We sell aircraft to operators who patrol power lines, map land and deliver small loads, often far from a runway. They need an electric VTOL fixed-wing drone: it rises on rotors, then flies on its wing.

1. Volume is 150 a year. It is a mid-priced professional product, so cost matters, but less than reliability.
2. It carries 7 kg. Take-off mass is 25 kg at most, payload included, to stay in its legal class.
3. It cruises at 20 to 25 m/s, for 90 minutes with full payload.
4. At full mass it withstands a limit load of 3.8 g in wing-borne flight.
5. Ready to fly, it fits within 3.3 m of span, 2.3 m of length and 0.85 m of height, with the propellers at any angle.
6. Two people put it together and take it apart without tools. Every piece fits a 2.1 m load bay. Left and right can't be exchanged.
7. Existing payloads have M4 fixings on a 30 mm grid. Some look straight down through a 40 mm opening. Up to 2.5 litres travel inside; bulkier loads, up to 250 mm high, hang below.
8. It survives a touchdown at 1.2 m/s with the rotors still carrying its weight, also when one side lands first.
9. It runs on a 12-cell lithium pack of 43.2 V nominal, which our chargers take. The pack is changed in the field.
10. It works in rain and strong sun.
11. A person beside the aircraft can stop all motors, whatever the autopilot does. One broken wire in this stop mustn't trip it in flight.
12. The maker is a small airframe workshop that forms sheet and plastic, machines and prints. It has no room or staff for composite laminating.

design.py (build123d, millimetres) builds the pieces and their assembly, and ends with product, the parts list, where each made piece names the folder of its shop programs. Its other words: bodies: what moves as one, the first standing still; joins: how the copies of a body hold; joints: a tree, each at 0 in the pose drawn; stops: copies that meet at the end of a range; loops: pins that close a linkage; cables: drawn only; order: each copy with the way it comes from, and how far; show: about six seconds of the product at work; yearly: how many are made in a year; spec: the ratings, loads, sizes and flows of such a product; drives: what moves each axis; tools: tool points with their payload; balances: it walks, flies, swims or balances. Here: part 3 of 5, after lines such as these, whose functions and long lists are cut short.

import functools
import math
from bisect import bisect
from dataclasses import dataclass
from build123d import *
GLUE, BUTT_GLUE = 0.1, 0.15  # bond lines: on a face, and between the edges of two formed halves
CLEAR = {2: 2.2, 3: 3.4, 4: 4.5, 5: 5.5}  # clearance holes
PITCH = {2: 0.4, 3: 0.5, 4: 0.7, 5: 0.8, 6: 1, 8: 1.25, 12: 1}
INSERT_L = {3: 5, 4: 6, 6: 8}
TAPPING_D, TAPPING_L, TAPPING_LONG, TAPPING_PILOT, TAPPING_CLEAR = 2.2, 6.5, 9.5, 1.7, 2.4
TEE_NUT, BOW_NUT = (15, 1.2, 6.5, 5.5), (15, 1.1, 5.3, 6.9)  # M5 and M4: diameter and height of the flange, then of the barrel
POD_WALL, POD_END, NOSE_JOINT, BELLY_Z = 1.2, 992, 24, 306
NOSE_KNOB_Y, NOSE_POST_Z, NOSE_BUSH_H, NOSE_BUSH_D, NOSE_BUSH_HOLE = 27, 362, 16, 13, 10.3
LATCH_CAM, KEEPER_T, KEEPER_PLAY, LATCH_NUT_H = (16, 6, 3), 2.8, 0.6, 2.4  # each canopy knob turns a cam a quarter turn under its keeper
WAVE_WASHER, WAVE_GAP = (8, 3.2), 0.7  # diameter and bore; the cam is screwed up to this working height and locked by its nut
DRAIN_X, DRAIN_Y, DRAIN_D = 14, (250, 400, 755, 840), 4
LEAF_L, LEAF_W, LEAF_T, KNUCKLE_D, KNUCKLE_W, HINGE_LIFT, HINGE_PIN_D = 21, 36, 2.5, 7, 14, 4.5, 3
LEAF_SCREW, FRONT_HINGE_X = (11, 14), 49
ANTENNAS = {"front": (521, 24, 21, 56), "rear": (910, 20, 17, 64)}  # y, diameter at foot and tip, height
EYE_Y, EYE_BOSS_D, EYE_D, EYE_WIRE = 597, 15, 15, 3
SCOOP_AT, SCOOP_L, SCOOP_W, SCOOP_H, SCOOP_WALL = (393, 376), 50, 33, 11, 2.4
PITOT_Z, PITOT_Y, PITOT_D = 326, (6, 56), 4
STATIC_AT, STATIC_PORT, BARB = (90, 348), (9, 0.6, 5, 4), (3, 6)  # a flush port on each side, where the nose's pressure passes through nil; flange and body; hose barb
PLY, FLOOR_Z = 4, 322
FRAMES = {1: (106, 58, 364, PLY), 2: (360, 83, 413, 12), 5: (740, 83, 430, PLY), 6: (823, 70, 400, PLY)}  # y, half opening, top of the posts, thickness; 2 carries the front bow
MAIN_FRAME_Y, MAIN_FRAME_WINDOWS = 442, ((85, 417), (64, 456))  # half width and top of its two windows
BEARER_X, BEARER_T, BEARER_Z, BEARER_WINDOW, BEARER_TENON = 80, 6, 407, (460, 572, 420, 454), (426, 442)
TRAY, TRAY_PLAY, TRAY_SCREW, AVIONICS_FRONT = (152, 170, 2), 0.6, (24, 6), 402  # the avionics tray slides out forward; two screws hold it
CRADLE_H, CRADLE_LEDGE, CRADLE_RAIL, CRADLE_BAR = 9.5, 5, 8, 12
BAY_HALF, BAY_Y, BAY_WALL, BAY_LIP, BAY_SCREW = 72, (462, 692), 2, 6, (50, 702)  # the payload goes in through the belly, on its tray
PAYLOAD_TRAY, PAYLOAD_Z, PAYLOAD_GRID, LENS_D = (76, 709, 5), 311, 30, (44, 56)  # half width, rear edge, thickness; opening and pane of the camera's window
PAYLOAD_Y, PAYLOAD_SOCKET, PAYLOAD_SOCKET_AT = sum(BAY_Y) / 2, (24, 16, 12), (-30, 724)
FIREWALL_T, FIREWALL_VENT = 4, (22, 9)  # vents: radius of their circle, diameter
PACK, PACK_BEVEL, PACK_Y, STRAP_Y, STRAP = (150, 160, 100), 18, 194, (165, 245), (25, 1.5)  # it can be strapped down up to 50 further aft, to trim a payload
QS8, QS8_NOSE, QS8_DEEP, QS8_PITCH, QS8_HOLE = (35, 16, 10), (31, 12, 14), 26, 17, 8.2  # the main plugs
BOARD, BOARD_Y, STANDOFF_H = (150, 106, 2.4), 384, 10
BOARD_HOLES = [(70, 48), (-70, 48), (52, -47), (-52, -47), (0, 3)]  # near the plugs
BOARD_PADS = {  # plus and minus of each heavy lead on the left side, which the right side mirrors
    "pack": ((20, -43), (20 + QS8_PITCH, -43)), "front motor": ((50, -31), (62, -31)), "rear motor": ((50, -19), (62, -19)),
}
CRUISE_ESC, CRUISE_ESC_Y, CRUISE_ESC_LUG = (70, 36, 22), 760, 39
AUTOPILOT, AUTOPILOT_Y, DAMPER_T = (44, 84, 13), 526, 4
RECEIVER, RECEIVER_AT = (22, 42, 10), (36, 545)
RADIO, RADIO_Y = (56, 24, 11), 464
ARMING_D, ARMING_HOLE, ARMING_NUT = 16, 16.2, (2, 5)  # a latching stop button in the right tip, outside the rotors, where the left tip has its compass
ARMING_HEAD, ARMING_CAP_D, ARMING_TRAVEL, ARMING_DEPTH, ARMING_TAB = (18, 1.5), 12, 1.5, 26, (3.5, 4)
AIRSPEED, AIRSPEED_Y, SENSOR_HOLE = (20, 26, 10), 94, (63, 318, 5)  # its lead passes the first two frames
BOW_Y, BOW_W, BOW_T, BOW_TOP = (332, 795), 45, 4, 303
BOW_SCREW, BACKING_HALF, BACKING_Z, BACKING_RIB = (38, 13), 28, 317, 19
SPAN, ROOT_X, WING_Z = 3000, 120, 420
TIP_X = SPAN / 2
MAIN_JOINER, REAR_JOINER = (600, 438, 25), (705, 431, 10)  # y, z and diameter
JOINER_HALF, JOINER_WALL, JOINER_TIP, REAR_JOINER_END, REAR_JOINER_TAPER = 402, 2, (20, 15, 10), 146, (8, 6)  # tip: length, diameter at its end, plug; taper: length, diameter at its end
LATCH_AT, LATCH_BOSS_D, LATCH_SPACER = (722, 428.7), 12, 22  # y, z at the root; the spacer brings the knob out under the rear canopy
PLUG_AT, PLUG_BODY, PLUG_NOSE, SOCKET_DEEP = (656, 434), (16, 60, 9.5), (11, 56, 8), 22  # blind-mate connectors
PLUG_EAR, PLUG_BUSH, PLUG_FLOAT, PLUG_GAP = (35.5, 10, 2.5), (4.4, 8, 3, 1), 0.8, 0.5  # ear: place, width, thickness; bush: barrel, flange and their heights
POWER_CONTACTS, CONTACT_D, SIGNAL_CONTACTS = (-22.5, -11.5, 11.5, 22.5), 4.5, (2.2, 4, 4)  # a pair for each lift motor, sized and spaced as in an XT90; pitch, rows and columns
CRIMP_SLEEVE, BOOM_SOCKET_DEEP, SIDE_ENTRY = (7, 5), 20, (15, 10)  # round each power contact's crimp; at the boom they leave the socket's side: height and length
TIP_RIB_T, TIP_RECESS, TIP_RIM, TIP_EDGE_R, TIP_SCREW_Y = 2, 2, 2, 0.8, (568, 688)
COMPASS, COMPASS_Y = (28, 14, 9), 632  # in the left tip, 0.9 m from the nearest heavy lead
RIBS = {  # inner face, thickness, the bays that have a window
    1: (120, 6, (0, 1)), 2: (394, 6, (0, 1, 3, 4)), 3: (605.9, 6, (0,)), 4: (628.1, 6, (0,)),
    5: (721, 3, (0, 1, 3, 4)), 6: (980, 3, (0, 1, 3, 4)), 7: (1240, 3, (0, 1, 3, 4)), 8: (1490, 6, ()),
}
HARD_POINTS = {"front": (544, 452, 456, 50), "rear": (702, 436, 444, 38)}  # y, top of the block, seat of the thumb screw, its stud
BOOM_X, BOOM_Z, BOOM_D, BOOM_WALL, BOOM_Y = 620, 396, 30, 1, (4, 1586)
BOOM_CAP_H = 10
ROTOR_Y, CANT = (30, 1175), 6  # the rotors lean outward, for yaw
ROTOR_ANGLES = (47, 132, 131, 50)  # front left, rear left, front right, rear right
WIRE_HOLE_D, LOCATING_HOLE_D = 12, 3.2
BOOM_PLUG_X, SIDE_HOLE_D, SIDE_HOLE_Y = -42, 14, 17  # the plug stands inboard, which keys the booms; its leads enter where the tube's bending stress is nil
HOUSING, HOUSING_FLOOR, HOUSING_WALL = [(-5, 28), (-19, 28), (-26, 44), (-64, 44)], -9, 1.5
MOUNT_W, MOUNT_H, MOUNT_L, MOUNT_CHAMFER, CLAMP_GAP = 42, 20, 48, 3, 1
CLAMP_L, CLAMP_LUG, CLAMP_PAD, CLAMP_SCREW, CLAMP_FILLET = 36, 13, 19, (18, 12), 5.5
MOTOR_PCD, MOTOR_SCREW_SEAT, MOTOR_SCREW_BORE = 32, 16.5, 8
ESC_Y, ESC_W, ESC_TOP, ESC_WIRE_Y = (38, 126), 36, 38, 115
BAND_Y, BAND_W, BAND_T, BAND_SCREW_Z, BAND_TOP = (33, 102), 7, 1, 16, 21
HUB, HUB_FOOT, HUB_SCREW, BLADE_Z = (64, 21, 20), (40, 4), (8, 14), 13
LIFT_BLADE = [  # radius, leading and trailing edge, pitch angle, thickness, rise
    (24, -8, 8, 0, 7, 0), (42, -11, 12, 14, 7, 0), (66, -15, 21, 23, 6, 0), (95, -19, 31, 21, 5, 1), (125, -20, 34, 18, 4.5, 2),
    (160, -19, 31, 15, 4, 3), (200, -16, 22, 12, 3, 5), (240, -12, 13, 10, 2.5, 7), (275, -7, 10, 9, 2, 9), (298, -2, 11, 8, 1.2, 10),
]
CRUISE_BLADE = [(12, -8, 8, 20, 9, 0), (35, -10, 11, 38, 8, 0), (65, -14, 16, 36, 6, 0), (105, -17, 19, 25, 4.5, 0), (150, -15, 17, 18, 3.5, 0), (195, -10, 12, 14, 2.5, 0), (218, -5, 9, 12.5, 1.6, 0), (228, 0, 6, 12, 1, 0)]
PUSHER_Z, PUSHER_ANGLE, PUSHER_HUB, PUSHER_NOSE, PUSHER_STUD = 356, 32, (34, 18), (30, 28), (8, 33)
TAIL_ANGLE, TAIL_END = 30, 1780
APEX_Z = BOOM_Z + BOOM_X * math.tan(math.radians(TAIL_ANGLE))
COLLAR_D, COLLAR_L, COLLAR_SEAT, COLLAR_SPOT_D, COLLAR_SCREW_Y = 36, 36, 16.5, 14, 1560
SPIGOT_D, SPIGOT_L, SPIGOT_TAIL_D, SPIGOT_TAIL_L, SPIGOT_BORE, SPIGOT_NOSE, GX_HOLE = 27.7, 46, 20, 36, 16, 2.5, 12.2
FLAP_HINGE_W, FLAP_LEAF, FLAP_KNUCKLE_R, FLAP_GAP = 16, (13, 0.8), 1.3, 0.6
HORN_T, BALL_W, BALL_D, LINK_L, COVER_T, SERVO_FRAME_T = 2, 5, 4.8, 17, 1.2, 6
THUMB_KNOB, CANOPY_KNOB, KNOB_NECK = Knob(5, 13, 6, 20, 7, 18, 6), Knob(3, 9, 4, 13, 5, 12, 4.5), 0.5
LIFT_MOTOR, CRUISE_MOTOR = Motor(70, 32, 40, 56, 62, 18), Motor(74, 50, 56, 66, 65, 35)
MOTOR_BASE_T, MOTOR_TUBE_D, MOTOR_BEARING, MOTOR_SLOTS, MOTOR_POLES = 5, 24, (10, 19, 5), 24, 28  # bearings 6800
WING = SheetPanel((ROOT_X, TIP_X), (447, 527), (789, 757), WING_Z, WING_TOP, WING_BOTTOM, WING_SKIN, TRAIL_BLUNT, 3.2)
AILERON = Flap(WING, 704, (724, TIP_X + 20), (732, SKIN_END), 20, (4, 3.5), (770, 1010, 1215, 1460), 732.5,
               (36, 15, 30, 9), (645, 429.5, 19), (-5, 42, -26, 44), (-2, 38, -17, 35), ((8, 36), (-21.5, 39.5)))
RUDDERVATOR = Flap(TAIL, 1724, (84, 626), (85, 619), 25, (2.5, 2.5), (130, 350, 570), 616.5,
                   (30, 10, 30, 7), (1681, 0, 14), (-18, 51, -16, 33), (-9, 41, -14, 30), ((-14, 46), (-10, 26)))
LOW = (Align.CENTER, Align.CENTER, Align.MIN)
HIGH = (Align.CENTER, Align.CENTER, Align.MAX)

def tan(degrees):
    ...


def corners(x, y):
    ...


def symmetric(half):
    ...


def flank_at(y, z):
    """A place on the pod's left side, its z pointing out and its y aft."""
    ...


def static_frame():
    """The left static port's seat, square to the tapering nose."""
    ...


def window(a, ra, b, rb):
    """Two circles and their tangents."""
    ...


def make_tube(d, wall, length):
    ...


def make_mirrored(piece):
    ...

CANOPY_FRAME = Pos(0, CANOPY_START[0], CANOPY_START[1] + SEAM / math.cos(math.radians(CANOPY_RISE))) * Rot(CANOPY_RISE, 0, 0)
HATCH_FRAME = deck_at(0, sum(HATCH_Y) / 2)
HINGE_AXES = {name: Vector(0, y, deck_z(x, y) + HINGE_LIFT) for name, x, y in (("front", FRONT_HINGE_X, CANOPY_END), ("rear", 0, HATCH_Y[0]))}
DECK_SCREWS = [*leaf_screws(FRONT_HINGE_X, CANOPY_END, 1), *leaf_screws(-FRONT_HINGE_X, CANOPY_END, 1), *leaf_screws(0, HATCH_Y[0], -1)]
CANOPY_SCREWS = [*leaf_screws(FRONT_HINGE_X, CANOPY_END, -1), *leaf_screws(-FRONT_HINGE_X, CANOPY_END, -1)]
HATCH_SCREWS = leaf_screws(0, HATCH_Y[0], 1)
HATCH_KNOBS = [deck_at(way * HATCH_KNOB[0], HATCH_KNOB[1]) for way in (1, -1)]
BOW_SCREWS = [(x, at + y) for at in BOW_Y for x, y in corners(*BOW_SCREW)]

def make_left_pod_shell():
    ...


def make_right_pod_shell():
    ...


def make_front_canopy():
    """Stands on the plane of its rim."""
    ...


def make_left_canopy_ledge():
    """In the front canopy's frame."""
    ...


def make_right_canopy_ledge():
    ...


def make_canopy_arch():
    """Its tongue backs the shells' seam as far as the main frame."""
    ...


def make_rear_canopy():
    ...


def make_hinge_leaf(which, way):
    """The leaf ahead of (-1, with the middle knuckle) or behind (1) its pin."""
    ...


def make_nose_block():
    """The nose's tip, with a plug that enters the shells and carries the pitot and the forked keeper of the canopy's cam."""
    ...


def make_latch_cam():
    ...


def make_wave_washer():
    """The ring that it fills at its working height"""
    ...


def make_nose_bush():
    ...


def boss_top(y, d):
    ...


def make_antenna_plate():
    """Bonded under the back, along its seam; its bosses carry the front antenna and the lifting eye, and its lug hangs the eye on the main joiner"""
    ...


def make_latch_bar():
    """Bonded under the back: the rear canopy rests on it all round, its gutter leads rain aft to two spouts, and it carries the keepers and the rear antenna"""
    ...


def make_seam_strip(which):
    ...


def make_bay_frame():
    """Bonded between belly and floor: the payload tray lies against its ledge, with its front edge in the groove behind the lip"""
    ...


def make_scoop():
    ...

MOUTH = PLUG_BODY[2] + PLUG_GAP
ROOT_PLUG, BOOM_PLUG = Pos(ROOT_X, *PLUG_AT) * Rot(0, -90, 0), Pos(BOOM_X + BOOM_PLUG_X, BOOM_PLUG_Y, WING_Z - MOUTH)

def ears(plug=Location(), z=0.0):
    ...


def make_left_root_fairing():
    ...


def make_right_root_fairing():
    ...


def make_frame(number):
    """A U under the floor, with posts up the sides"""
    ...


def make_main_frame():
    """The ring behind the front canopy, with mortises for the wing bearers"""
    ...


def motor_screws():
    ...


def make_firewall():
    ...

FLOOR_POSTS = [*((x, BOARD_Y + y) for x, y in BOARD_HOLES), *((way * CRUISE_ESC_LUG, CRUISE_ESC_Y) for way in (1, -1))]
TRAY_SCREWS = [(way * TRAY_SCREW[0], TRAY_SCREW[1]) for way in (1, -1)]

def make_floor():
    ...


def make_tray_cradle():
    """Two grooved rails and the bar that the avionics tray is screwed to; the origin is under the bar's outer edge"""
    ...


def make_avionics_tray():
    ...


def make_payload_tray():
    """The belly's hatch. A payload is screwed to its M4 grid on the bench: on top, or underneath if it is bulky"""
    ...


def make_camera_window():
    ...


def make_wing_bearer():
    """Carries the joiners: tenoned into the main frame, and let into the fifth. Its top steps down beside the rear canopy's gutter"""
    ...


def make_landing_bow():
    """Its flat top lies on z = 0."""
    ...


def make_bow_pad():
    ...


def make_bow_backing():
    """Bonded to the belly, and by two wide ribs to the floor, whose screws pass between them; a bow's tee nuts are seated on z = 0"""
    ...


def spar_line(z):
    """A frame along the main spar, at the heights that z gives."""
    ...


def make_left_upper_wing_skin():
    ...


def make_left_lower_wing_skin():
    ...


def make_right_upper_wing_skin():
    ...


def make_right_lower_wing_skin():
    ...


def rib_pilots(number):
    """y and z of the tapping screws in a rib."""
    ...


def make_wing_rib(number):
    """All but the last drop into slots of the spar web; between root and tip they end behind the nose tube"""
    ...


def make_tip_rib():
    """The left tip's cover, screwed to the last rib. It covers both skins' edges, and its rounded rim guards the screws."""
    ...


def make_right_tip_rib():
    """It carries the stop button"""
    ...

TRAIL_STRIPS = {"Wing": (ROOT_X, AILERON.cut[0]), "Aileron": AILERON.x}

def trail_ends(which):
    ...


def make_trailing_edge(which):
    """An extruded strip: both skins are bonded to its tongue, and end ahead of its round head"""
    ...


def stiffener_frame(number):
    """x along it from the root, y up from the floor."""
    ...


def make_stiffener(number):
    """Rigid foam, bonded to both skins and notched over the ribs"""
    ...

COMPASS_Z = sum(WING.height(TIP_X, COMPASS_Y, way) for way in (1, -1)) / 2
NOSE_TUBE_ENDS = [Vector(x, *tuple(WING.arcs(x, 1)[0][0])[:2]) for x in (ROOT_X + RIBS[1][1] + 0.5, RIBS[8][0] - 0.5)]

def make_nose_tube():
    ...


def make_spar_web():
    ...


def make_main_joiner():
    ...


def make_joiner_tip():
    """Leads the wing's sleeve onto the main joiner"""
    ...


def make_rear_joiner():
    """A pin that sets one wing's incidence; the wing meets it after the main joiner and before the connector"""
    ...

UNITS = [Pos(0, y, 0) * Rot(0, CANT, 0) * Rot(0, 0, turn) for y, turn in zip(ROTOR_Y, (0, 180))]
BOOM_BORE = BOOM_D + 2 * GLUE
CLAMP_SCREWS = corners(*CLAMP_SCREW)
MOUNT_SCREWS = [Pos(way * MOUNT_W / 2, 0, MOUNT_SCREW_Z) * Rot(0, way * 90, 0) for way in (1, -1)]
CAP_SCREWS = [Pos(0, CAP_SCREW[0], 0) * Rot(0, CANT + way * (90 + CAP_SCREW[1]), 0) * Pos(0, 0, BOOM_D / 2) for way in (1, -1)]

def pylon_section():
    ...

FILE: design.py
def make_plug_housing():
    """Bonded to the boom's inboard side: it carries the plug, and its nozzles line the holes that the leads enter by"""
    top, seat, wall, side = WING_Z - BOOM_Z - 0.3, WING_Z - BOOM_Z - MOUTH, HOUSING_WALL, pylon_section().bounding_box().min.X - GLUE
    with BuildSketch(mode=Mode.PRIVATE) as plan:
        Polygon(*HOUSING, *((x, -y) for x, y in HOUSING[::-1]), align=None)
        fillet(plan.vertices().group_by(Axis.X)[0], 8)
    with BuildPart(mode=Mode.PRIVATE) as room:
        with BuildSketch(Plane.XY.offset(HOUSING_FLOOR + wall)):
            offset(plan.sketch, amount=-wall)
        extrude(amount=top - HOUSING_FLOOR)
        with BuildSketch(Plane.XZ):
            Circle(BOOM_BORE / 2 + wall)
            with Locations((side - wall, 0)):
                Rectangle(BOOM_D, 2 * BOOM_D, align=(Align.MIN, Align.CENTER))
        extrude(amount=60, both=True, mode=Mode.SUBTRACT)
        with Locations(*((BOOM_PLUG_X, way * (PLUG_EAR[0] + 3), seat) for way in (1, -1))):
            Box(2 * BOOM_D, PLUG_EAR[1] + 6, TAPPING_LONG - 2, align=HIGH, mode=Mode.SUBTRACT)
    with BuildPart() as housing:
        with BuildSketch(Plane.XY.offset(HOUSING_FLOOR)):
            add(plan.sketch)
        extrude(amount=top - HOUSING_FLOOR)
        with BuildSketch(Plane.XZ):
            Circle(BOOM_BORE / 2)
            with Locations((side, 0)):
                Rectangle(BOOM_D, BOOM_D, align=Align.MIN)
        extrude(amount=60, both=True, mode=Mode.SUBTRACT)
        add(room.part, mode=Mode.SUBTRACT)
        with Locations(*(Pos(-BOOM_BORE / 2 - wall, way * SIDE_HOLE_Y, 0) * Rot(0, 90, 0) for way in (1, -1))):
            Cylinder(SIDE_HOLE_D / 2 - 0.2, 4.5, align=LOW)
            Cylinder(SIDE_HOLE_D / 2 - 1.4, 10, mode=Mode.SUBTRACT)
        with Locations(*ears(Pos(BOOM_PLUG_X, 0, seat))):
            Hole(TAPPING_PILOT / 2, TAPPING_LONG - 2)
        with Locations((BOOM_PLUG_X, 0, HOUSING_FLOOR + wall)):  # drain
            Hole(DRAIN_D / 2, wall)
    return housing.part


def mount_profile():
    with BuildSketch(mode=Mode.PRIVATE) as profile:
        Polygon(*symmetric([(MOUNT_W / 2, CLAMP_GAP), (MOUNT_W / 2, MOUNT_H - MOUNT_CHAMFER), (MOUNT_W / 2 - MOUNT_CHAMFER, MOUNT_H)]), align=None)
        Circle(BOOM_D / 2, mode=Mode.SUBTRACT)
    return profile.sketch


def make_motor_mount():
    with BuildPart() as mount:
        with BuildSketch(Plane.XZ):
            add(mount_profile())
        extrude(amount=MOUNT_L / 2, both=True)
        with Locations(*((x, y, MOTOR_SCREW_SEAT) for x, y in motor_screws())):
            Cylinder(MOTOR_SCREW_BORE / 2, MOUNT_H, align=HIGH, mode=Mode.SUBTRACT)
            Hole(CLEAR[4] / 2)
        with Locations(*(Pos(x, y, CLAMP_GAP) for x, y in CLAMP_SCREWS)):
            Cylinder(1.5, 8, align=LOW, mode=Mode.SUBTRACT)
            Cylinder(1.25, 10, align=LOW, mode=Mode.SUBTRACT)
    return mount.part

def clamp_profile():
    with BuildSketch(mode=Mode.PRIVATE) as profile:
        Polygon(*symmetric([(7, -CLAMP_PAD), (CLAMP_LUG, -CLAMP_LUG), (MOUNT_W / 2, -CLAMP_LUG), (MOUNT_W / 2, -CLAMP_GAP)]), align=None)
        fillet(profile.vertices().filter_by(lambda v: abs(abs(v.X) - CLAMP_LUG) < 0.01), CLAMP_FILLET)
        Circle(BOOM_D / 2, mode=Mode.SUBTRACT)
    return profile.sketch


def make_motor_clamp():
    with BuildPart() as clamp:
        with BuildSketch(Plane.XZ):
            add(clamp_profile())
        extrude(amount=CLAMP_L / 2, both=True)
        with Locations(*CLAMP_SCREWS):
            Hole(CLEAR[3] / 2)
        with Locations(*MOUNT_SCREWS):
            Hole(1.5, 10)
    return clamp.part


def make_controller_band():
    with BuildPart() as band:
        with BuildSketch(Plane.XZ):
            with BuildLine():
                middle = (BOOM_D + BAND_T) / 2
                Line((-middle, BAND_TOP), (-middle, 0))
                CenterArc((0, 0), middle, 180, 180)
                Line((middle, 0), (middle, BAND_TOP))
            trace(line_width=BAND_T)
        extrude(amount=BAND_W / 2, both=True)
        with Locations(Pos(0, 0, BAND_SCREW_Z) * Rot(0, 90, 0)):
            Hole(CLEAR[3] / 2)
    return band.part


def make_tail_collar():
    """Its z runs forward from the boom's end, and its seat looks toward +y."""
    with BuildPart() as collar:
        Cylinder(COLLAR_D / 2, COLLAR_L, align=LOW)
        Hole(BOOM_BORE / 2)
        chamfer(collar.edges().filter_by(GeomType.CIRCLE), 0.5)
        with Locations(Pos(0, 0, BOOM_Y[1] - COLLAR_SCREW_Y) * Rot(-90, 0, 0)):
            Cylinder(CLEAR[5] / 2, COLLAR_D, align=LOW, mode=Mode.SUBTRACT)
        with Locations(Pos(0, COLLAR_SEAT, BOOM_Y[1] - COLLAR_SCREW_Y) * Rot(-90, 0, 0)):
            Cylinder(COLLAR_SPOT_D / 2, 5, align=LOW, mode=Mode.SUBTRACT)
    return collar.part


def make_knob(size):
    with BuildPart() as knob:
        Cylinder(size.base_d / 2, size.high, align=LOW)
        with BuildSketch(Plane.XY.offset(size.base_h + KNOB_NECK)):
            Circle(size.wide / 2)
        extrude(amount=size.high - size.base_h - KNOB_NECK)
        with Locations(*((way * (size.thick + size.wide) / 2, 0, size.base_h) for way in (1, -1))):
            Box(size.wide, 2 * size.wide, size.high, align=LOW, mode=Mode.SUBTRACT)
        Cylinder(size.thread / 2, size.stud_in + 1.5 * PITCH[size.thread], align=LOW, mode=Mode.SUBTRACT)
        Cylinder((size.thread - PITCH[size.thread]) / 2, size.stud_in + 3.5 * PITCH[size.thread], align=LOW, mode=Mode.SUBTRACT)
    return knob.part


def make_power_board():
    with BuildPart() as board:
        with BuildSketch():
            RectangleRounded(*BOARD[:2], 3)
            with Locations(*BOARD_HOLES):
                Circle(1.6, mode=Mode.SUBTRACT)
            with Locations(*symmetric(BOARD_PADS["pack"])):
                Circle(QS8_HOLE / 2, mode=Mode.SUBTRACT)
        extrude(amount=BOARD[2])
    return board.part


# ---------------------------------------------------------------- bought parts


def make_screw(d, length, head_d, head_h, key, button=False):
    with BuildPart() as screw:
        with BuildSketch(Plane.XZ):
            with BuildLine():
                Polyline((head_d / 2, 0.15 * head_h), (head_d / 2, 0), (d / 2, 0), (d / 2, 0.12 * d - length), (0.38 * d, -length), (0, -length), (0, head_h), (head_d * (0.25 if button else 0.45), head_h))
                if button:
                    RadiusArc((head_d / 4, head_h), (head_d / 2, 0.15 * head_h), head_d / 2)
                else:
                    Polyline((0.45 * head_d, head_h), (head_d / 2, 0.9 * head_h), (head_d / 2, 0.15 * head_h))
            make_face()
        revolve(axis=Axis.Z)
        with BuildSketch(Plane.XY.offset(head_h)):
            RegularPolygon(key / 2, 6, major_radius=False)
        extrude(amount=-0.55 * head_h, mode=Mode.SUBTRACT)
    return screw.part


def make_cap_screw(d, length):
    """ISO 4762"""
    return make_screw(d, length, {2: 3.8, 3: 5.5}[d], d, {2: 1.5, 3: 2.5}[d])


def make_button_screw(d, length):
    """ISO 7380"""
    return make_screw(d, length, 1.9 * d, 0.55 * d, {3: 2, 4: 2.5}[d], button=True)


def make_tapping_screw(length=TAPPING_L):
    with BuildPart() as screw:
        with BuildSketch(Plane.XZ):
            Polygon((0, -length), (0.2, -length), (TAPPING_D / 2, 1.8 - length), (TAPPING_D / 2, 0), (2.1, 0), (2.1, 1), (1.4, 1.8), (0, 1.8), align=None)
        revolve(axis=Axis.Z)
        with BuildSketch(Plane.XY.offset(1.8)):
            Rectangle(2.2, 0.5)
            Rectangle(0.5, 2.2)
        extrude(amount=-1, mode=Mode.SUBTRACT)
    return screw.part


def make_nut(d, flats, high, collar=0.0):
    """ISO 4032 and 4035, or ISO 10511 with its collar"""
    with BuildPart() as nut:
        with BuildSketch():
            RegularPolygon(flats / 2, 6, major_radius=False)
        extrude(amount=high)
        Cylinder(0.47 * flats, high + collar, align=LOW)
        Hole(d / 2)
    return nut.part


def make_insert(d):
    with BuildPart() as insert:
        Cylinder((d + 1) / 2, INSERT_L[d], align=HIGH)
        Hole(d / 2)
    return insert.part


def make_rod(d, length):
    with BuildPart() as rod:
        Cylinder(d / 2, length, align=HIGH)
        chamfer(rod.edges().filter_by(GeomType.CIRCLE), 0.12 * d)
    return rod.part


def make_dowel(d, length):
    """ISO 2338"""
    with BuildPart() as dowel:
        Cylinder(d / 2, length, align=LOW)
        chamfer(dowel.edges().filter_by(GeomType.CIRCLE), 0.3)
    return dowel.part


def make_tee_nut(d=THUMB_KNOB.thread, sizes=TEE_NUT):
    flange_d, flange_t, barrel_d, barrel_l = sizes
    with BuildPart() as nut:
        Cylinder(flange_d / 2, flange_t, align=LOW)
        Cylinder(barrel_d / 2, barrel_l, align=HIGH)
        Hole(d / 2)
    return nut.part


def make_motor_base(motor):
    with BuildPart() as base:
        Cylinder(motor.base_d / 2, MOTOR_BASE_T, align=LOW)
        Cylinder(MOTOR_TUBE_D / 2, motor.bell_top, align=LOW)
        Hole(MOTOR_BEARING[1] / 2 - 1.5)
        for z, align in ((2 + MOTOR_BEARING[2], HIGH), (motor.bell_top - MOTOR_BEARING[2], LOW)):
            with Locations((0, 0, z)):
                Cylinder(MOTOR_BEARING[1] / 2, 10, align=align, mode=Mode.SUBTRACT)
        with Locations(*motor_screws()):
            Hole(2)
        with PolarLocations(FIREWALL_VENT[0], 4):
            Hole(FIREWALL_VENT[1] / 2)
    return base.part


def make_motor_stator(motor):
    middle = (MOTOR_BASE_T + 2 + motor.bell_top) / 2
    with BuildPart() as stator:
        with Locations((0, 0, middle)):
            Cylinder(motor.stator_d / 2, motor.stack)
        with BuildSketch(Plane.XY.offset(middle)):  # the coils' heads
            Circle(motor.stator_d / 2 - 1.5)
            Circle(MOTOR_TUBE_D / 2 + 6, mode=Mode.SUBTRACT)
        extrude(amount=middle - MOTOR_BASE_T - 2, both=True)
        with BuildSketch():
            Circle(MOTOR_TUBE_D / 2)
            with PolarLocations(motor.stator_d / 2 - 5, MOTOR_SLOTS, 180 / MOTOR_SLOTS):
                Rectangle(13, 1.2)
        extrude(amount=motor.high, mode=Mode.SUBTRACT)
    return stator.part


def make_motor_bearing():
    return make_tube(MOTOR_BEARING[1], (MOTOR_BEARING[1] - MOTOR_BEARING[0]) / 2, MOTOR_BEARING[2])


def make_motor_bell(motor):
    """With its magnets, shaft and retaining collar."""
    outer, shaft, skirt = motor.bell_d / 2, MOTOR_BEARING[0] / 2 - 0.02, MOTOR_BASE_T + 1
    with BuildPart() as bell:
        with BuildSketch(Plane.XZ):
            Polygon((0, 0.6), (shaft + 1, 0.6), (shaft + 1, 1.9), (shaft, 1.9), (shaft, motor.bell_top + 0.1), (shaft + 1, motor.bell_top + 0.1), (shaft + 1, motor.bell_top + 1),
                    (HUB_FOOT[0] / 2, motor.bell_top + 1), (HUB_FOOT[0] / 2 + 2, motor.high - 3), (outer - 1.5, motor.bell_top + 0.5), (outer - 1.5, skirt), (outer, skirt),
                    (outer, motor.bell_top - 0.8), (outer - 0.5, motor.bell_top - 0.8), (outer - 0.5, motor.bell_top), (outer, motor.bell_top), (outer, motor.bell_top + 2.5),
                    (HUB_FOOT[0] / 2 + 2, motor.high), (0, motor.high), align=None)
        revolve(axis=Axis.Z)
        with BuildSketch(Plane.XY.offset(skirt + 3)):
            Circle(outer - 1)
            Circle(motor.stator_d / 2 + 0.4, mode=Mode.SUBTRACT)
            with PolarLocations(outer - 4, MOTOR_POLES):
                Rectangle(4, 1.2, mode=Mode.SUBTRACT)
        extrude(amount=motor.bell_top - skirt - 5)
        with BuildSketch(Plane.XY.offset(motor.bell_top)):  # cooling slots
            with PolarLocations(outer - 8, 8):
                SlotOverall(13, 5, rotation=90)
        extrude(amount=20, mode=Mode.SUBTRACT)
        with Locations((0, 0, motor.high)):
            if motor is LIFT_MOTOR:
                with Locations(*corners(*HUB_SCREW)):
                    Hole(1.5, 6)
                Cylinder(2.95, 3, align=LOW)
            else:
                Cylinder(PUSHER_NOSE[0] / 2, PUSHER_NOSE[1], align=LOW)
                Cylinder(PUSHER_STUD[0] / 2, PUSHER_NOSE[1] + PUSHER_STUD[1], align=LOW)
    return bell.part


def blade(rows, z):
    """One blade along +x of a propeller that turns clockwise, seen from +z."""
    sections = []
    for radius, lead, trail, pitch, thick, rise in rows:
        chord = trail - lead
        sides = [[Vector(radius, lead + chord * u, z + rise - (lead + chord * u) * tan(pitch) + thick * h) for u, h in side] for side in (
            ((0, 0), (0.08, 0.4), (0.33, 0.68), (0.7, 0.45), (1, 0.08)), ((0, 0), (0.08, -0.25), (0.33, -0.3), (0.7, -0.15), (1, -0.08)))]
        sections.append(Wire([*(Edge.make_spline(side, parameters=[0, 0.22, 0.48, 0.76, 1]) for side in sides), Edge.make_line(sides[0][-1], sides[1][-1])]))
    return Solid.make_loft(sections)


@functools.cache
def make_clockwise_propeller():
    with BuildPart() as propeller:
        Cylinder(HUB_FOOT[0] / 2, HUB_FOOT[1], align=LOW)
        with BuildSketch(Plane.XY.offset(HUB_FOOT[1])):
            RectangleRounded(*HUB[:2], 8)
        extrude(amount=HUB[2] - HUB_FOOT[1])
        chamfer(propeller.edges().group_by(Axis.Z)[-1], 1.5)
        with PolarLocations(0, 2):
            add(blade(LIFT_BLADE, BLADE_Z))
        Hole(3)
        with Locations(*corners(*HUB_SCREW)):
            Hole(CLEAR[3] / 2)
        with Locations((21, 0, HUB[2]), (-21, 0, HUB[2])):  # the blades' bolts
            Hole(3.5, 2.5)
            Cylinder(2.8, 6)
    return propeller.part


def make_anticlockwise_propeller():
    return make_mirrored(make_clockwise_propeller())


def make_pusher_propeller():
    with BuildPart() as propeller:
        Cylinder(PUSHER_HUB[0] / 2, PUSHER_HUB[1], align=LOW)
        with PolarLocations(0, 2):
            add(blade(CRUISE_BLADE, PUSHER_HUB[1] / 2))
        Hole(PUSHER_STUD[0] / 2 + 0.05)
    return propeller.part


def make_lift_controller():
    """In its lift unit's frame. Its leads leave through a grommet that enters the boom."""
    with BuildPart() as controller:
        with BuildSketch(Plane.YZ):
            Polygon((BAND_Y[0] - BAND_W / 2 - 0.5, 8), (ESC_Y[1] - 3, 8), (ESC_Y[1] - 3, BAND_TOP + 1), (ESC_Y[0], BAND_TOP + 1), (ESC_Y[0], BAND_TOP), (BAND_Y[0] - BAND_W / 2 - 0.5, BAND_TOP), align=None)
        extrude(amount=BOOM_D / 2, both=True)
        with BuildSketch(Plane.YZ) as case:
            Polygon((ESC_Y[0], BAND_TOP + 0.2), (ESC_Y[1], BAND_TOP + 0.2), (ESC_Y[1], ESC_TOP), (ESC_Y[0], ESC_TOP), align=None)
            fillet(case.vertices().group_by(Axis.X)[-1].sort_by(Axis.Y)[-1], 10)
        extrude(amount=ESC_W / 2, both=True)
        with BuildSketch(Plane.XY.offset(ESC_TOP - 3)):  # cooling fins
            with Locations((0, ESC_Y[0] + 42)), GridLocations(4.5, 1, 7, 1):
                Rectangle(2, 70)
            with Locations((0, ESC_Y[0] + 56)), GridLocations(1, 8, 1, 5):
                Rectangle(ESC_W, 2.5)
        extrude(amount=4, mode=Mode.SUBTRACT)
        with Locations(Rot(-90, 0, 0)):
            Cylinder(BOOM_D / 2, ESC_Y[1], align=LOW, mode=Mode.SUBTRACT)
        with Locations((0, ESC_WIRE_Y, 12)):
            Cylinder(WIRE_HOLE_D / 2 - 0.1, 6, align=LOW)
        with Locations(*band_screws(0)):
            Hole(1.5, 6)
    return controller.part


def band_screws(lift):
    return [Pos(way * (BOOM_D / 2 + lift), y, BAND_SCREW_Z) * Rot(0, way * 90, 0) for way in (1, -1) for y in BAND_Y]


def make_cruise_controller():
    with BuildPart() as controller:
        Box(*CRUISE_ESC, align=LOW)
        with BuildSketch(Plane.XY.offset(CRUISE_ESC[2] - 7)):
            with GridLocations(4.5, 1, 15, 1):
                Rectangle(2.5, CRUISE_ESC[1])
        extrude(amount=7, mode=Mode.SUBTRACT)
        with BuildSketch():
            SlotCenterToCenter(2 * CRUISE_ESC_LUG, 9)
            with Locations((CRUISE_ESC_LUG, 0), (-CRUISE_ESC_LUG, 0)):
                Circle(CLEAR[3] / 2, mode=Mode.SUBTRACT)
        extrude(amount=2)
    return controller.part


def make_servo_case(flap):
    """Its shaft is the x axis, and it lies on its side."""
    length, thick, high, nose = flap.servo
    with BuildPart() as case:
        with Locations((5 + high / 2, length / 2 - nose, 0)):
            Box(high, length, thick)
            fillet(case.edges().filter_by(Axis.X), 1)
            Box(12, length + 11.5, 2)
        with Locations((5 + high / 2, -nose - 3), (5 + high / 2, length - nose + 3)):
            Hole(TAPPING_CLEAR / 2)
        with Locations(Pos(5, 0, 0) * Rot(0, 90, 0)):
            Cylinder(2.98, 5, align=LOW, mode=Mode.SUBTRACT)
    return case.part


def make_servo_output(flap):
    """The 25-tooth spline with its arm."""
    with BuildPart() as output:
        with BuildSketch(Plane.YZ):
            add(window((0, 0), 4.5, (0, -flap.output[2]), 2.6))
            with Locations((0, -flap.output[2])):
                Circle(CLEAR[2] / 2, mode=Mode.SUBTRACT)
        extrude(amount=HORN_T)
        with BuildSketch(Plane.YZ):
            Circle(2.95)
        extrude(amount=9.9)
    return output.part


def make_link_body():
    """Its eye's axis is x, and its shank points to +y."""
    with BuildPart() as link:
        with BuildSketch(Plane.YZ):
            Circle(3.3)
        extrude(amount=1.4, both=True)
        with Locations(Pos(0, 3, 0) * Rot(-90, 0, 0)):
            Cone(1.4, 2.3, 4, align=LOW)
        with Locations(Pos(0, LINK_L, 0) * Rot(-90, 0, 0)):
            Cylinder(2.3, LINK_L - 7, align=HIGH)
            Hole(1.5, 9.5)
        Sphere(BALL_D / 2 + 0.02, rotation=(0, 90, 0), mode=Mode.SUBTRACT)
    return link.part


def make_link_ball():
    with BuildPart() as ball:
        with Locations(Rot(0, 90, 0)):
            Sphere(BALL_D / 2)
            Cylinder(1.6, BALL_W)
            Hole(1.02)
    return ball.part


def make_flap_hinge_leaf(way):
    """The fixed leaf (-1) has the outer knuckles and the pin."""
    long, thick = FLAP_LEAF
    with BuildPart() as leaf:
        with Locations((0, way * (long + 1.6) / 2, FLAP_KNUCKLE_R)):
            Box(FLAP_HINGE_W, long - 1.6, thick, align=HIGH)
        for x, wide in [(0, 6)] if way > 0 else [(-5.55, 4.9), (5.55, 4.9)]:
            with Locations((x, 0, 0)):
                Cylinder(FLAP_KNUCKLE_R, wide, rotation=(0, 90, 0))
            with Locations((x, way, FLAP_KNUCKLE_R)):
                Box(wide, 2, thick - 0.1, align=HIGH)
        Cylinder(0.5 + 0.03 * (way > 0), FLAP_HINGE_W, rotation=(0, 90, 0), mode=Mode.SUBTRACT if way > 0 else Mode.ADD)
    return leaf.part


def make_plug(body, nose):
    """It stands on z = 0, and mates toward +z."""
    with BuildPart() as plug:
        Box(*nose[:2], body[2] + nose[2], align=LOW)
        chamfer(plug.edges().group_by(Axis.Z)[-1], 1.5)
        Box(*body, align=LOW)
    return plug.part


def make_socket(body, nose, deep):
    """Its mouth is at z = 0."""
    with BuildPart() as socket:
        Box(*body[:2], deep, align=LOW)
        Box(*(size + 0.1 for size in nose), align=LOW, mode=Mode.SUBTRACT)
    return socket.part


def make_harness_half(half, z, hole):
    """A plug or socket with its two ears."""
    at, wide, thick = PLUG_EAR
    with BuildPart() as eared:
        with BuildSketch(Plane.XY.offset(z)):
            SlotCenterToCenter(2 * at, wide, rotation=90)
            Rectangle(wide, PLUG_BODY[1] - 1, mode=Mode.SUBTRACT)
            with Locations(*ears()):
                Circle(hole / 2, mode=Mode.SUBTRACT)
        extrude(amount=thick)
        add(half)
    return eared.part


def contact_bores():
    pitch, rows, columns = SIGNAL_CONTACTS
    with BuildSketch(mode=Mode.PRIVATE) as bores:
        with Locations(*((0, y) for y in POWER_CONTACTS)):
            Circle(CONTACT_D / 2)
        with GridLocations(pitch, pitch, rows, columns):
            Circle(0.6)
    return bores.sketch


def make_harness_plug():
    with BuildPart() as plug:
        add(make_harness_half(make_plug(PLUG_BODY, PLUG_NOSE), 0, PLUG_BUSH[0] + 2 * PLUG_FLOAT))
        with Locations(*((0, y) for y in POWER_CONTACTS)):
            Cylinder(CRIMP_SLEEVE[0] / 2, CRIMP_SLEEVE[1], align=HIGH)
        with BuildSketch(Plane.XY.offset(PLUG_BODY[2] + PLUG_NOSE[2])):
            add(contact_bores())
        extrude(amount=-PLUG_NOSE[2], mode=Mode.SUBTRACT)
    return plug.part


def make_harness_socket():
    """Its leads leave from its back."""
    with BuildPart() as socket:
        add(make_harness_half(make_socket(PLUG_BODY, PLUG_NOSE, SOCKET_DEEP), PLUG_EAR[2], TAPPING_CLEAR))
        with BuildSketch(Plane.XY.offset(SOCKET_DEEP)):
            add(contact_bores())
        extrude(amount=-2, mode=Mode.SUBTRACT)
    return socket.part


def make_boom_socket():
    """Its contacts are right-angled, so that the leads leave toward -x, along the wing."""
    high, long = SIDE_ENTRY
    with BuildPart() as socket:
        add(make_harness_half(make_socket(PLUG_BODY, PLUG_NOSE, BOOM_SOCKET_DEEP), PLUG_EAR[2], TAPPING_CLEAR))
        side = Plane((-PLUG_BODY[0] / 2, 0, high), x_dir=(0, 0, 1), z_dir=(-1, 0, 0))
        with BuildSketch(side):
            with Locations(*((0, y) for y in POWER_CONTACTS)):
                Circle(CRIMP_SLEEVE[0] / 2)
            RectangleRounded(8, 11, 1)
        extrude(amount=long)
        with BuildSketch(side.offset(long)):
            add(contact_bores())
        extrude(amount=-2, mode=Mode.SUBTRACT)
    return socket.part


def make_plug_bush():
    """Its screw clamps it and not the plug, which floats round it."""
    barrel, flange, high, thick = PLUG_BUSH
    with BuildPart() as bush:
        Cylinder(barrel / 2, high, align=LOW)
        with Locations((0, 0, high)):
            Cylinder(flange / 2, thick, align=LOW)
        Hole(TAPPING_CLEAR / 2)
    return bush.part


def make_gx_socket():
    """GX12; z = 0 is the panel's back."""
    with BuildPart() as socket:
        with Locations((0, 0, -6.5)):
            Cylinder(6, 16, align=LOW)
        Cylinder(7.5, 2, align=HIGH)
        with Locations((0, 0, 9.5)):
            Hole(4.8, 8.5)
    return socket.part


def make_gx_plug():
    with BuildPart() as plug:
        with BuildSketch(Plane.XZ):
            Polygon((0, 1.5), (4.7, 1.5), (4.7, 9.5), (6, 9.5), (6, 5), (7.5, 5), (7.5, 13), (5.5, 13), (5.5, 28), (4, 34), (0, 34), align=None)
        revolve(axis=Axis.Z)
    return plug.part


def make_case(size, radius=2):
    with BuildPart() as case:
        with BuildSketch():
            RectangleRounded(*size[:2], radius)
        extrude(amount=size[2])
        chamfer(case.edges().group_by(Axis.Z)[-1], radius / 3)
    return case.part


SENSOR_BARBS = [Pos(0, -AIRSPEED[1] / 2, AIRSPEED[2] / 2) * Rot(90, 0, 0), *(Pos(x, 8, AIRSPEED[2]) for x in (5, -5))]


def make_airspeed_sensor():
    """The pitot's barb is in front; the two on top lead to its sealed static chamber, which also holds the barometer."""
    with BuildPart() as sensor:
        add(make_case(AIRSPEED))
        with Locations(*SENSOR_BARBS):
            Cylinder(BARB[0] / 2, BARB[1], align=LOW)
            Cylinder(0.75, BARB[1], align=LOW, mode=Mode.SUBTRACT)
    return sensor.part


def make_static_port():
    """Its flange seats on the skin at z = 0."""
    flange, thick, body, long = STATIC_PORT
    with BuildPart() as port:
        Cone(flange / 2, flange / 2 - 1, thick, align=LOW)
        Cylinder(body / 2, long, align=HIGH)
        Cylinder(BARB[0] / 2, long + BARB[1], align=HIGH)
        Hole(0.5)
    return port.part


def make_arming_body():
    """Its head seats on the panel at z = 0."""
    with BuildPart() as body:
        Cylinder(ARMING_HEAD[0] / 2, ARMING_HEAD[1], align=LOW)
        chamfer(body.edges().sort_by(Axis.Z)[-1], 0.8)
        Cylinder(ARMING_D / 2, ARMING_D, align=HIGH)
        Cylinder(ARMING_D / 2 - 1, ARMING_DEPTH, align=HIGH)
        with Locations((0, 0, -ARMING_DEPTH)), GridLocations(2 * ARMING_TAB[0], ARMING_TAB[0], 2, 3):  # two break contacts and the lamp
            Box(0.5, 2.2, ARMING_TAB[1], align=HIGH)
        with Locations(*(Pos(0, k * ARMING_TAB[0], 2 - ARMING_DEPTH - ARMING_TAB[1]) * Rot(0, 90, 0) for k in (-1, 0, 1))):
            Hole(0.6)
        with Locations((0, 0, ARMING_HEAD[1])):
            Hole(ARMING_CAP_D / 2 + 0.1, 2.6 + ARMING_TRAVEL)
    return body.part


def make_arming_cap():
    with BuildPart() as cap:
        with Locations((0, 0, ARMING_HEAD[1] + 0.3)):
            Cylinder(ARMING_CAP_D / 2, 2.8, align=HIGH)
        fillet(cap.edges().sort_by(Axis.Z)[-1], 0.25)
    return cap.part


def make_arming_nut():
    with BuildPart() as nut:
        with BuildSketch(Plane.XY.offset(-ARMING_NUT[0])):
            RegularPolygon(ARMING_HEAD[0] / 2 + 0.5, 6, major_radius=False)
            Circle(ARMING_D / 2 + 0.04, mode=Mode.SUBTRACT)
        extrude(amount=ARMING_NUT[0] - ARMING_NUT[1])
    return nut.part


def make_battery():
    """Its top row of cells is set back, which lets it lie far forward under the canopy"""
    with BuildPart() as pack:
        Box(*PACK, align=LOW)
        chamfer(pack.edges().group_by(Axis.Z)[-1].sort_by(Axis.Y)[0], PACK_BEVEL)
        fillet(pack.edges().filter_by(Axis.X, reverse=True).filter_by(Axis.Y, reverse=True), 4)
    return pack.part


def make_strap():
    """Round the pack and the floor."""
    with BuildPart() as strap:
        with BuildSketch(Plane.XZ):
            RectangleRounded(PACK[0] + 2 * STRAP[1], PACK[2] + PLY + 2 * STRAP[1], STRAP[1])
            Rectangle(PACK[0], PACK[2] + PLY, mode=Mode.SUBTRACT)
        extrude(amount=STRAP[0] / 2, both=True)
    return strap.part


def make_antenna(which):
    _, foot, tip, high = ANTENNAS[which]
    with BuildPart() as antenna:
        Cone(foot / 2, tip / 2, high, align=LOW)
        fillet(antenna.edges().filter_by(GeomType.CIRCLE).group_by(Axis.Z)[-1], 2)
        Cylinder(3, INSERT_L[6], align=HIGH)
    return antenna.part


def make_eye_bolt():
    with BuildPart() as eye:
        with Locations((0, 0, EYE_D / 2 + 1)):
            Torus((EYE_D - EYE_WIRE) / 2, EYE_WIRE / 2, rotation=(0, 90, 0))
        Cylinder(3.5, 2.8, align=LOW)
        Cylinder(2, INSERT_L[4], align=HIGH)
    return eye.part


CAP_FRAME = Pos(0, BOOM_Y[0], 0) * Rot(0, CANT, 0) * Rot(90, 0, 0)


def make_boom_cap():
    """It is knocked into the tube toward -z. Its ribs are 29 across and fold back; they are drawn as fitted"""
    with BuildPart() as cap:
        Cylinder(BOOM_D / 2, BOOM_CAP_H, align=LOW)
        fillet(cap.edges().filter_by(GeomType.CIRCLE).group_by(Axis.Z)[-1], BOOM_CAP_H - 1)
        Cylinder(BOOM_D / 2 - BOOM_WALL - 1.2, 15, align=HIGH)
        with Locations(*((0, 0, -3.4 * k) for k in range(1, 5))):
            Cylinder(BOOM_D / 2 - BOOM_WALL + 0.05, 2)
        Cylinder(BOOM_D / 2 - 5, 15, align=HIGH, mode=Mode.SUBTRACT)
        with Locations(*(CAP_FRAME.inverse() * screw for screw in CAP_SCREWS)):
            Hole(TAPPING_PILOT / 2, TAPPING_L)
    return cap.part


# ---------------------------------------------------------------- places

WING_FRAME = Location()
TAIL_FRAME = Pos(0, 0, APEX_Z) * Rot(0, TAIL_ANGLE, 0)
BOOM_FRAME = Pos(BOOM_X, 0, BOOM_Z)
LIFT_FRAMES = [BOOM_FRAME * unit for unit in UNITS]
MOTOR_FRAMES = [frame * Pos(0, 0, MOUNT_H) for frame in LIFT_FRAMES]
PUSHER_FRAME = Pos(0, POD_END, PUSHER_Z) * Rot(-90, 0, 0)
PUSHER_SEAT = CRUISE_MOTOR.high + PUSHER_NOSE[1] + PUSHER_HUB[1]
SPIGOT_FRAME = BOOM_FRAME * Pos(0, BOOM_Y[1] + GLUE, 0) * Rot(90, 0, 0)
GX_FRAME = SPIGOT_FRAME * Pos(0, 0, SPIGOT_L - SPIGOT_NOSE)
FLAPS = [(WING_FRAME, AILERON), (TAIL_FRAME, RUDDERVATOR)]
FLIP, OUTWARD, INWARD = Rot(180, 0, 0), Rot(0, 90, 0), Rot(0, -90, 0)
ACROSS, LENGTHWISE = Plane.XZ.location, Plane.YZ.location
FLOOR_TOP, TRAY_TOP = FLOOR_Z + PLY, BEARER_Z + CRADLE_LEDGE + TRAY[2]
CRADLE = Pos(0, AVIONICS_FRONT, BEARER_Z)
TRAY_INSERTS = [CRADLE * Pos(x, y, CRADLE_LEDGE) for x, y in TRAY_SCREWS]
BOARD_TOP = FLOOR_TOP + STANDOFF_H + BOARD[2]
MAIN_PLUG = Pos(BOARD_PADS["pack"][0][0] + QS8_PITCH / 2, BOARD_Y + BOARD_PADS["pack"][0][1], BOARD_TOP)
THUMB_SEATS = [
    *(Pos(BOOM_X, y, seat) for y, _, seat, _ in HARD_POINTS.values()), Pos(BOOM_X, COLLAR_SCREW_Y, BOOM_Z + COLLAR_SEAT),
    Pos(BEARER_X - LATCH_SPACER, *LATCH_AT) * INWARD, Pos(*BAY_SCREW, PAYLOAD_Z) * FLIP,
]
THUMB_STUDS = {"Front boom": HARD_POINTS["front"][3], "Rear boom": HARD_POINTS["rear"][3], "Tail": 20, "Wing": 75, "Tray": 20}
CANOPY_SEATS = [Pos(0, NOSE_KNOB_Y, NOSE_POST_Z + NOSE_BUSH_H), *HATCH_KNOBS]
CAM_SEATS = [Pos(0, NOSE_KNOB_Y, NOSE_POST_Z - KEEPER_T), *(place * Pos(0, 0, -POD_WALL - KEEPER_T) for place in HATCH_KNOBS)]
CANOPY_STUDS = [27, 12]
TIP_FACE = TIP_X - TIP_RECESS
ANTENNA_SEATS = {which: Pos(0, y, boss_top(y, d)) for which, (y, d, _, _) in ANTENNAS.items()}
EYE_SEAT = Pos(0, EYE_Y, boss_top(EYE_Y, EYE_BOSS_D))
PUSHROD_L = {AILERON: 42, RUDDERVATOR: 26}


def mirrored(place, axis=0):
    """The place on the right side, for a piece that is symmetric along that axis of its own."""
    plane = Plane(place)
    origin, x, z = (Vector(-v.X, v.Y, v.Z) for v in (plane.origin, plane.x_dir, plane.z_dir))
    return Plane(origin, x_dir=-x if axis == 0 else x, z_dir=-z if axis == 2 else z).location


def along(start, end):
    """A place whose x runs from one point to another, with its z up."""
    run = end - start
    return Plane(start, x_dir=run, z_dir=run.cross(Vector(0, 1, 0))).location


def both(piece, *places, axis=0):
    """Copies at these places on the left side, then the same on the right."""
    return [place * piece for place in (*places, *(mirrored(place, axis) for place in places))]


def flat(piece, *places):
    return both(piece, *places, axis=2)


def each(piece, places):
    return [place * piece for place in places]


ROTOR_FRAMES = [frame * Rot(0, 0, angle) for frame, angle in zip((*MOTOR_FRAMES, *map(mirrored, MOTOR_FRAMES)), ROTOR_ANGLES)]
HUB_FRAMES = [frame * Pos(0, 0, LIFT_MOTOR.high) for frame in ROTOR_FRAMES]
ARMING_FRAME = mirrored(Pos(TIP_FACE, COMPASS_Y, COMPASS_Z) * OUTWARD) * Rot(0, 0, 90)
AIRSPEED_FRAME, TIP_FRAME, SLEEVE_FRAME = Pos(0, AIRSPEED_Y, FLOOR_TOP), Pos(TIP_FACE - TIP_RIB_T, 0, 0), Pos(ROOT_X, *MAIN_JOINER[:2])
TRAIL_FRAMES = {which: along(*ends) * Pos((ends[1] - ends[0]).length / 2, 0, 0) for which in TRAIL_STRIPS for ends in [trail_ends(which)]}


if __name__ == "__main__":
    front_leaves = [make_hinge_leaf("front", way) for way in (-1, 1)]
    left_hinge, right_hinge = Pos(HINGE_AXES["front"]) * Pos(FRONT_HINGE_X, 0, 0), Pos(HINGE_AXES["front"]) * Pos(-FRONT_HINGE_X, 0, 0) * Rot(0, 0, 180)
    leaf_screws_all = [*DECK_SCREWS, *CANOPY_SCREWS, *HATCH_SCREWS]
    pins = [frame * pin for frame, flap in FLAPS for pin in flap.pins]
    balls = [pin * Pos(-BALL_W / 2, 0, 0) for pin in pins]
    links = [ball * Rot(0, 0, 180 * (k % 2)) for k, ball in enumerate(balls)]
    flap_hinges = [frame * flap.hinge(x) for frame, flap in FLAPS for x in flap.hinges]
    plugs = (ROOT_PLUG, BOOM_PLUG)
    bearing = make_motor_bearing()
    assembly = Compound(children=[
        make_left_pod_shell(),  # Left pod shell-1
        make_right_pod_shell(),  # Right pod shell-1
        CANOPY_FRAME * make_front_canopy(),  # Front canopy-1
        HATCH_FRAME * make_rear_canopy(),  # Rear canopy-1
        make_nose_block(),  # Nose block-1
        Pos(0, NOSE_KNOB_Y, NOSE_POST_Z) * make_nose_bush(),  # Nose bush-1
        make_antenna_plate(),  # Antenna plate-1
        make_latch_bar(),  # Latch bar-1
        CANOPY_FRAME * make_left_canopy_ledge(),  # Left canopy ledge-1
        CANOPY_FRAME * make_right_canopy_ledge(),  # Right canopy ledge-1
        make_canopy_arch(),  # Canopy arch-1
        make_seam_strip("Front belly"),  # Front belly strip-1
        make_seam_strip("Middle belly"),  # Middle belly strip-1
        make_seam_strip("Rear belly"),  # Rear belly strip-1
        make_seam_strip("Front back"),  # Front back strip-1
        make_seam_strip("Rear back"),  # Rear back strip-1
        make_bay_frame(),  # Bay frame-1
        make_left_root_fairing(),  # Left root fairing-1
        make_right_root_fairing(),  # Right root fairing-1
        *both(make_scoop(), flank_at(*SCOOP_AT) * Pos(0, 0, GLUE)),  # Air scoop

        Pos(0, FRAMES[1][0] + FRAMES[1][3] / 2, 0) * ACROSS * make_frame(1),  # Frame 1-1
        Pos(0, FRAMES[2][0] + FRAMES[2][3] / 2, 0) * ACROSS * make_frame(2),  # Frame 2-1
        Pos(0, MAIN_FRAME_Y + PLY / 2, 0) * ACROSS * make_main_frame(),  # Frame 3-1
        Pos(0, FRAMES[5][0] + FRAMES[5][3] / 2, 0) * ACROSS * make_frame(5),  # Frame 5-1
        Pos(0, FRAMES[6][0] + FRAMES[6][3] / 2, 0) * ACROSS * make_frame(6),  # Frame 6-1
        Pos(0, POD_END - FIREWALL_T / 2, PUSHER_Z) * ACROSS * make_firewall(),  # Firewall-1
        Pos(0, 0, FLOOR_Z + PLY / 2) * make_floor(),  # Floor-1
        *flat(make_wing_bearer(), Pos(BEARER_X + BEARER_T / 2, 0, 0) * LENGTHWISE),  # Wing bearer
        CRADLE * make_tray_cradle(),  # Tray cradle-1
        CRADLE * Pos(0, 0, CRADLE_LEDGE + TRAY[2] / 2) * make_avionics_tray(),  # Avionics tray-1
        *each(make_button_screw(3, 6), [place * Pos(0, 0, TRAY[2]) for place in TRAY_INSERTS]),  # Tray screw
        Pos(0, PAYLOAD_Y, PAYLOAD_Z + PAYLOAD_TRAY[2] / 2) * make_payload_tray(),  # Payload tray-1
        Pos(0, PAYLOAD_Y, PAYLOAD_Z - BAY_WALL / 2) * make_camera_window(),  # Camera window-1
        *both(make_tee_nut(), Pos(*BAY_SCREW, FLOOR_TOP)),  # Tray nut
        Pos(*PAYLOAD_SOCKET_AT, FLOOR_TOP) * make_case(PAYLOAD_SOCKET),  # Payload socket-1
        Pos(-JOINER_HALF, *MAIN_JOINER[:2]) * OUTWARD * make_main_joiner(),  # Main joiner-1
        *both(make_joiner_tip(), Pos(JOINER_HALF, *MAIN_JOINER[:2]) * OUTWARD),  # Joiner tip
        *both(make_rear_joiner(), Pos(BEARER_X, *REAR_JOINER[:2]) * OUTWARD),  # Rear joiner
        *each(make_landing_bow(), [Pos(0, y, BOW_TOP) for y in BOW_Y]),  # Landing bow
        *each(make_bow_pad(), [Pos(0, y, BOW_TOP) for y in BOW_Y]),  # Bow pad
        *each(make_bow_backing(), [Pos(0, y, BACKING_Z) for y in BOW_Y]),  # Bow backing
        *each(make_tee_nut(4, BOW_NUT), [Pos(x, y, BACKING_Z) for x, y in BOW_SCREWS]),  # Bow nut
        *each(make_button_screw(4, 20), [Pos(x, y, BOW_TOP - BOW_T) * FLIP for x, y in BOW_SCREWS]),  # Bow screw
        *each(front_leaves[0], [left_hinge, right_hinge]),  # Front hinge inner leaf
        *each(front_leaves[1], [left_hinge, right_hinge]),  # Front hinge outer leaf
        Pos(HINGE_AXES["rear"]) * make_hinge_leaf("rear", -1),  # Rear hinge inner leaf-1
        Pos(HINGE_AXES["rear"]) * make_hinge_leaf("rear", 1),  # Rear hinge outer leaf-1
        *each(make_dowel(HINGE_PIN_D, LEAF_W), [place * Pos(-LEAF_W / 2, 0, 0) * OUTWARD for place in (left_hinge, right_hinge, Pos(HINGE_AXES["rear"]))]),  # Hinge pin
        *each(make_button_screw(3, 8), [place * Pos(0, 0, LEAF_T) for place in leaf_screws_all]),  # Hinge screw
        *each(make_nut(3, 5.5, 2.4, 1.6), [place * Pos(0, 0, -POD_WALL) * FLIP for place in leaf_screws_all]),  # Hinge nut
        *each(make_knob(CANOPY_KNOB), [place * Pos(0, 0, WAVE_GAP) for place in CANOPY_SEATS]),  # Canopy knob
        CANOPY_SEATS[0] * Pos(0, 0, WAVE_GAP + CANOPY_KNOB.stud_in) * make_rod(3, CANOPY_STUDS[0]),  # Nose stud-1
        *each(make_rod(3, CANOPY_STUDS[1]), [place * Pos(0, 0, WAVE_GAP + CANOPY_KNOB.stud_in) for place in HATCH_KNOBS]),  # Canopy stud
        *each(make_wave_washer(), CANOPY_SEATS),  # Wave washer
        *each(make_nut(3, 5.5, LATCH_NUT_H), CAM_SEATS),  # Cam nut
        *each(make_latch_cam(), [place * Pos(0, 0, -LATCH_CAM[2] / 2) for place in CAM_SEATS]),  # Latch cam
        *each(make_insert(3), TRAY_INSERTS),  # Insert M3
        EYE_SEAT * make_insert(4),  # Insert M4-1
        *each(make_insert(6), ANTENNA_SEATS.values()),  # Insert M6
        ANTENNA_SEATS["front"] * make_antenna("front"),  # Satellite antenna-1
        ANTENNA_SEATS["rear"] * make_antenna("rear"),  # Telemetry antenna-1
        EYE_SEAT * make_eye_bolt(),  # Balancing eye-1
        Pos(0, PITOT_Y[0], PITOT_Z) * Rot(-90, 0, 0) * make_tube(PITOT_D, 1, PITOT_Y[1] - PITOT_Y[0]),  # Pitot tube-1
        *both(make_static_port(), static_frame()),  # Static port
        Pos(0, PACK_Y, FLOOR_TOP) * make_battery(),  # Battery-1
        *each(make_strap(), [Pos(0, y, FLOOR_Z + (PLY + PACK[2]) / 2) for y in STRAP_Y]),  # Battery strap
        *both(make_socket(QS8, QS8_NOSE, QS8_DEEP), MAIN_PLUG * Pos(0, 0, QS8[2])),  # Battery socket
        *both(make_plug(QS8, QS8_NOSE), MAIN_PLUG),  # Battery plug
        Pos(0, BOARD_Y, FLOOR_TOP + STANDOFF_H) * make_power_board(),  # Power board-1
        *each(make_nut(3, 5.5, STANDOFF_H), [Pos(x, y, FLOOR_TOP) for x, y in FLOOR_POSTS]),  # Standoff
        *each(make_button_screw(3, 6), [Pos(x, y, BOARD_TOP) for x, y in FLOOR_POSTS]),  # Board screw
        *each(make_button_screw(3, 8), [Pos(x, y, FLOOR_Z) * FLIP for x, y in FLOOR_POSTS]),  # Floor screw
        Pos(0, CRUISE_ESC_Y, FLOOR_TOP + STANDOFF_H) * make_cruise_controller(),  # Cruise controller-1
        Pos(0, AUTOPILOT_Y, TRAY_TOP) * make_case((*AUTOPILOT[:2], DAMPER_T)),  # Damping pad-1
        Pos(0, AUTOPILOT_Y, TRAY_TOP + DAMPER_T) * make_case(AUTOPILOT, 4),  # Autopilot-1
        Pos(*RECEIVER_AT, TRAY_TOP) * make_case(RECEIVER),  # Satellite receiver-1
        Pos(-RECEIVER_AT[0], RECEIVER_AT[1], TRAY_TOP) * make_case(RECEIVER),  # Control receiver-1
        Pos(0, RADIO_Y, TRAY_TOP) * make_case(RADIO),  # Telemetry radio-1
        ARMING_FRAME * make_arming_body(),  # Arming button body-1
        ARMING_FRAME * make_arming_cap(),  # Arming button cap-1
        ARMING_FRAME * Pos(0, 0, ARMING_NUT[0] - TIP_RIB_T) * make_arming_nut(),  # Arming button nut-1
        AIRSPEED_FRAME * make_airspeed_sensor(),  # Airspeed sensor-1
        PUSHER_FRAME * make_motor_base(CRUISE_MOTOR),  # Cruise motor base-1
        PUSHER_FRAME * make_motor_stator(CRUISE_MOTOR),  # Cruise motor stator-1
        *each(bearing, [PUSHER_FRAME * Pos(0, 0, z) for z in (2, CRUISE_MOTOR.bell_top - MOTOR_BEARING[2])]),  # Cruise motor bearing
        PUSHER_FRAME * make_motor_bell(CRUISE_MOTOR),  # Cruise motor bell-1
        *each(make_button_screw(4, 8), [PUSHER_FRAME * Pos(x, y, -FIREWALL_T) * FLIP for x, y in motor_screws()]),  # Firewall screw
        PUSHER_FRAME * Pos(0, 0, PUSHER_SEAT) * FLIP * Rot(0, 0, PUSHER_ANGLE) * make_pusher_propeller(),  # Pusher propeller-1
        PUSHER_FRAME * Pos(0, 0, PUSHER_SEAT) * make_tube(16, 3.8, 1.6),  # Pusher washer-1
        PUSHER_FRAME * Pos(0, 0, PUSHER_SEAT + 1.6) * make_nut(8, 13, 6.8, 2.4),  # Pusher nut-1
        WING.parting * make_left_upper_wing_skin(),  # Left upper wing skin-1
        WING.parting * make_left_lower_wing_skin(),  # Left lower wing skin-1
        mirrored(WING.parting) * make_right_upper_wing_skin(),  # Right upper wing skin-1
        mirrored(WING.parting) * make_right_lower_wing_skin(),  # Right lower wing skin-1
        *flat(make_wing_rib(1), Pos(RIBS[1][0] + RIBS[1][1] / 2, 0, 0) * LENGTHWISE),  # Wing rib 1
        *flat(make_wing_rib(2), Pos(RIBS[2][0] + RIBS[2][1] / 2, 0, 0) * LENGTHWISE),  # Wing rib 2
        *flat(make_wing_rib(3), Pos(RIBS[3][0] + RIBS[3][1] / 2, 0, 0) * LENGTHWISE),  # Wing rib 3
        *flat(make_wing_rib(4), Pos(RIBS[4][0] + RIBS[4][1] / 2, 0, 0) * LENGTHWISE),  # Wing rib 4
        *flat(make_wing_rib(5), Pos(RIBS[5][0] + RIBS[5][1] / 2, 0, 0) * LENGTHWISE),  # Wing rib 5
        *flat(make_wing_rib(6), Pos(RIBS[6][0] + RIBS[6][1] / 2, 0, 0) * LENGTHWISE),  # Wing rib 6
        *flat(make_wing_rib(7), Pos(RIBS[7][0] + RIBS[7][1] / 2, 0, 0) * LENGTHWISE),  # Wing rib 7
        *flat(make_wing_rib(8), Pos(RIBS[8][0] + RIBS[8][1] / 2, 0, 0) * LENGTHWISE),  # Wing rib 8
        TIP_FRAME * make_tip_rib(),  # Tip rib-1
        mirrored(TIP_FRAME) * make_right_tip_rib(),  # Right tip rib-1
        *both(make_trailing_edge("Wing"), TRAIL_FRAMES["Wing"]),  # Wing trailing edge
        *both(make_tapping_screw(TAPPING_LONG), *(Pos(TIP_FACE, y, z) * OUTWARD for y, z in rib_pilots(8))),  # Tip screw
        Pos(TIP_FACE - TIP_RIB_T, COMPASS_Y, COMPASS_Z) * INWARD * Rot(0, 0, 90) * make_case(COMPASS),  # Compass-1
        *both(make_nose_tube(), along(*NOSE_TUBE_ENDS) * OUTWARD),  # Nose tube
        *flat(make_stiffener(1), stiffener_frame(1)),  # Stiffener 1
        *flat(make_stiffener(2), stiffener_frame(2)),  # Stiffener 2
        *flat(make_stiffener(3), stiffener_frame(3)),  # Stiffener 3
        *flat(make_stiffener(4), stiffener_frame(4)),  # Stiffener 4
        *flat(make_stiffener(5), stiffener_frame(5)),  # Stiffener 5
        *flat(make_stiffener(6), stiffener_frame(6)),  # Stiffener 6
        *flat(make_stiffener(7), stiffener_frame(7)),  # Stiffener 7
        *flat(make_stiffener(8), stiffener_frame(8)),  # Stiffener 8
        *flat(make_stiffener(9), stiffener_frame(9)),  # Stiffener 9
        *flat(make_stiffener(10), stiffener_frame(10)),  # Stiffener 10
        *flat(make_spar_web(), spar_line(lambda x: 0) * Rot(90, 0, 0)),  # Spar web
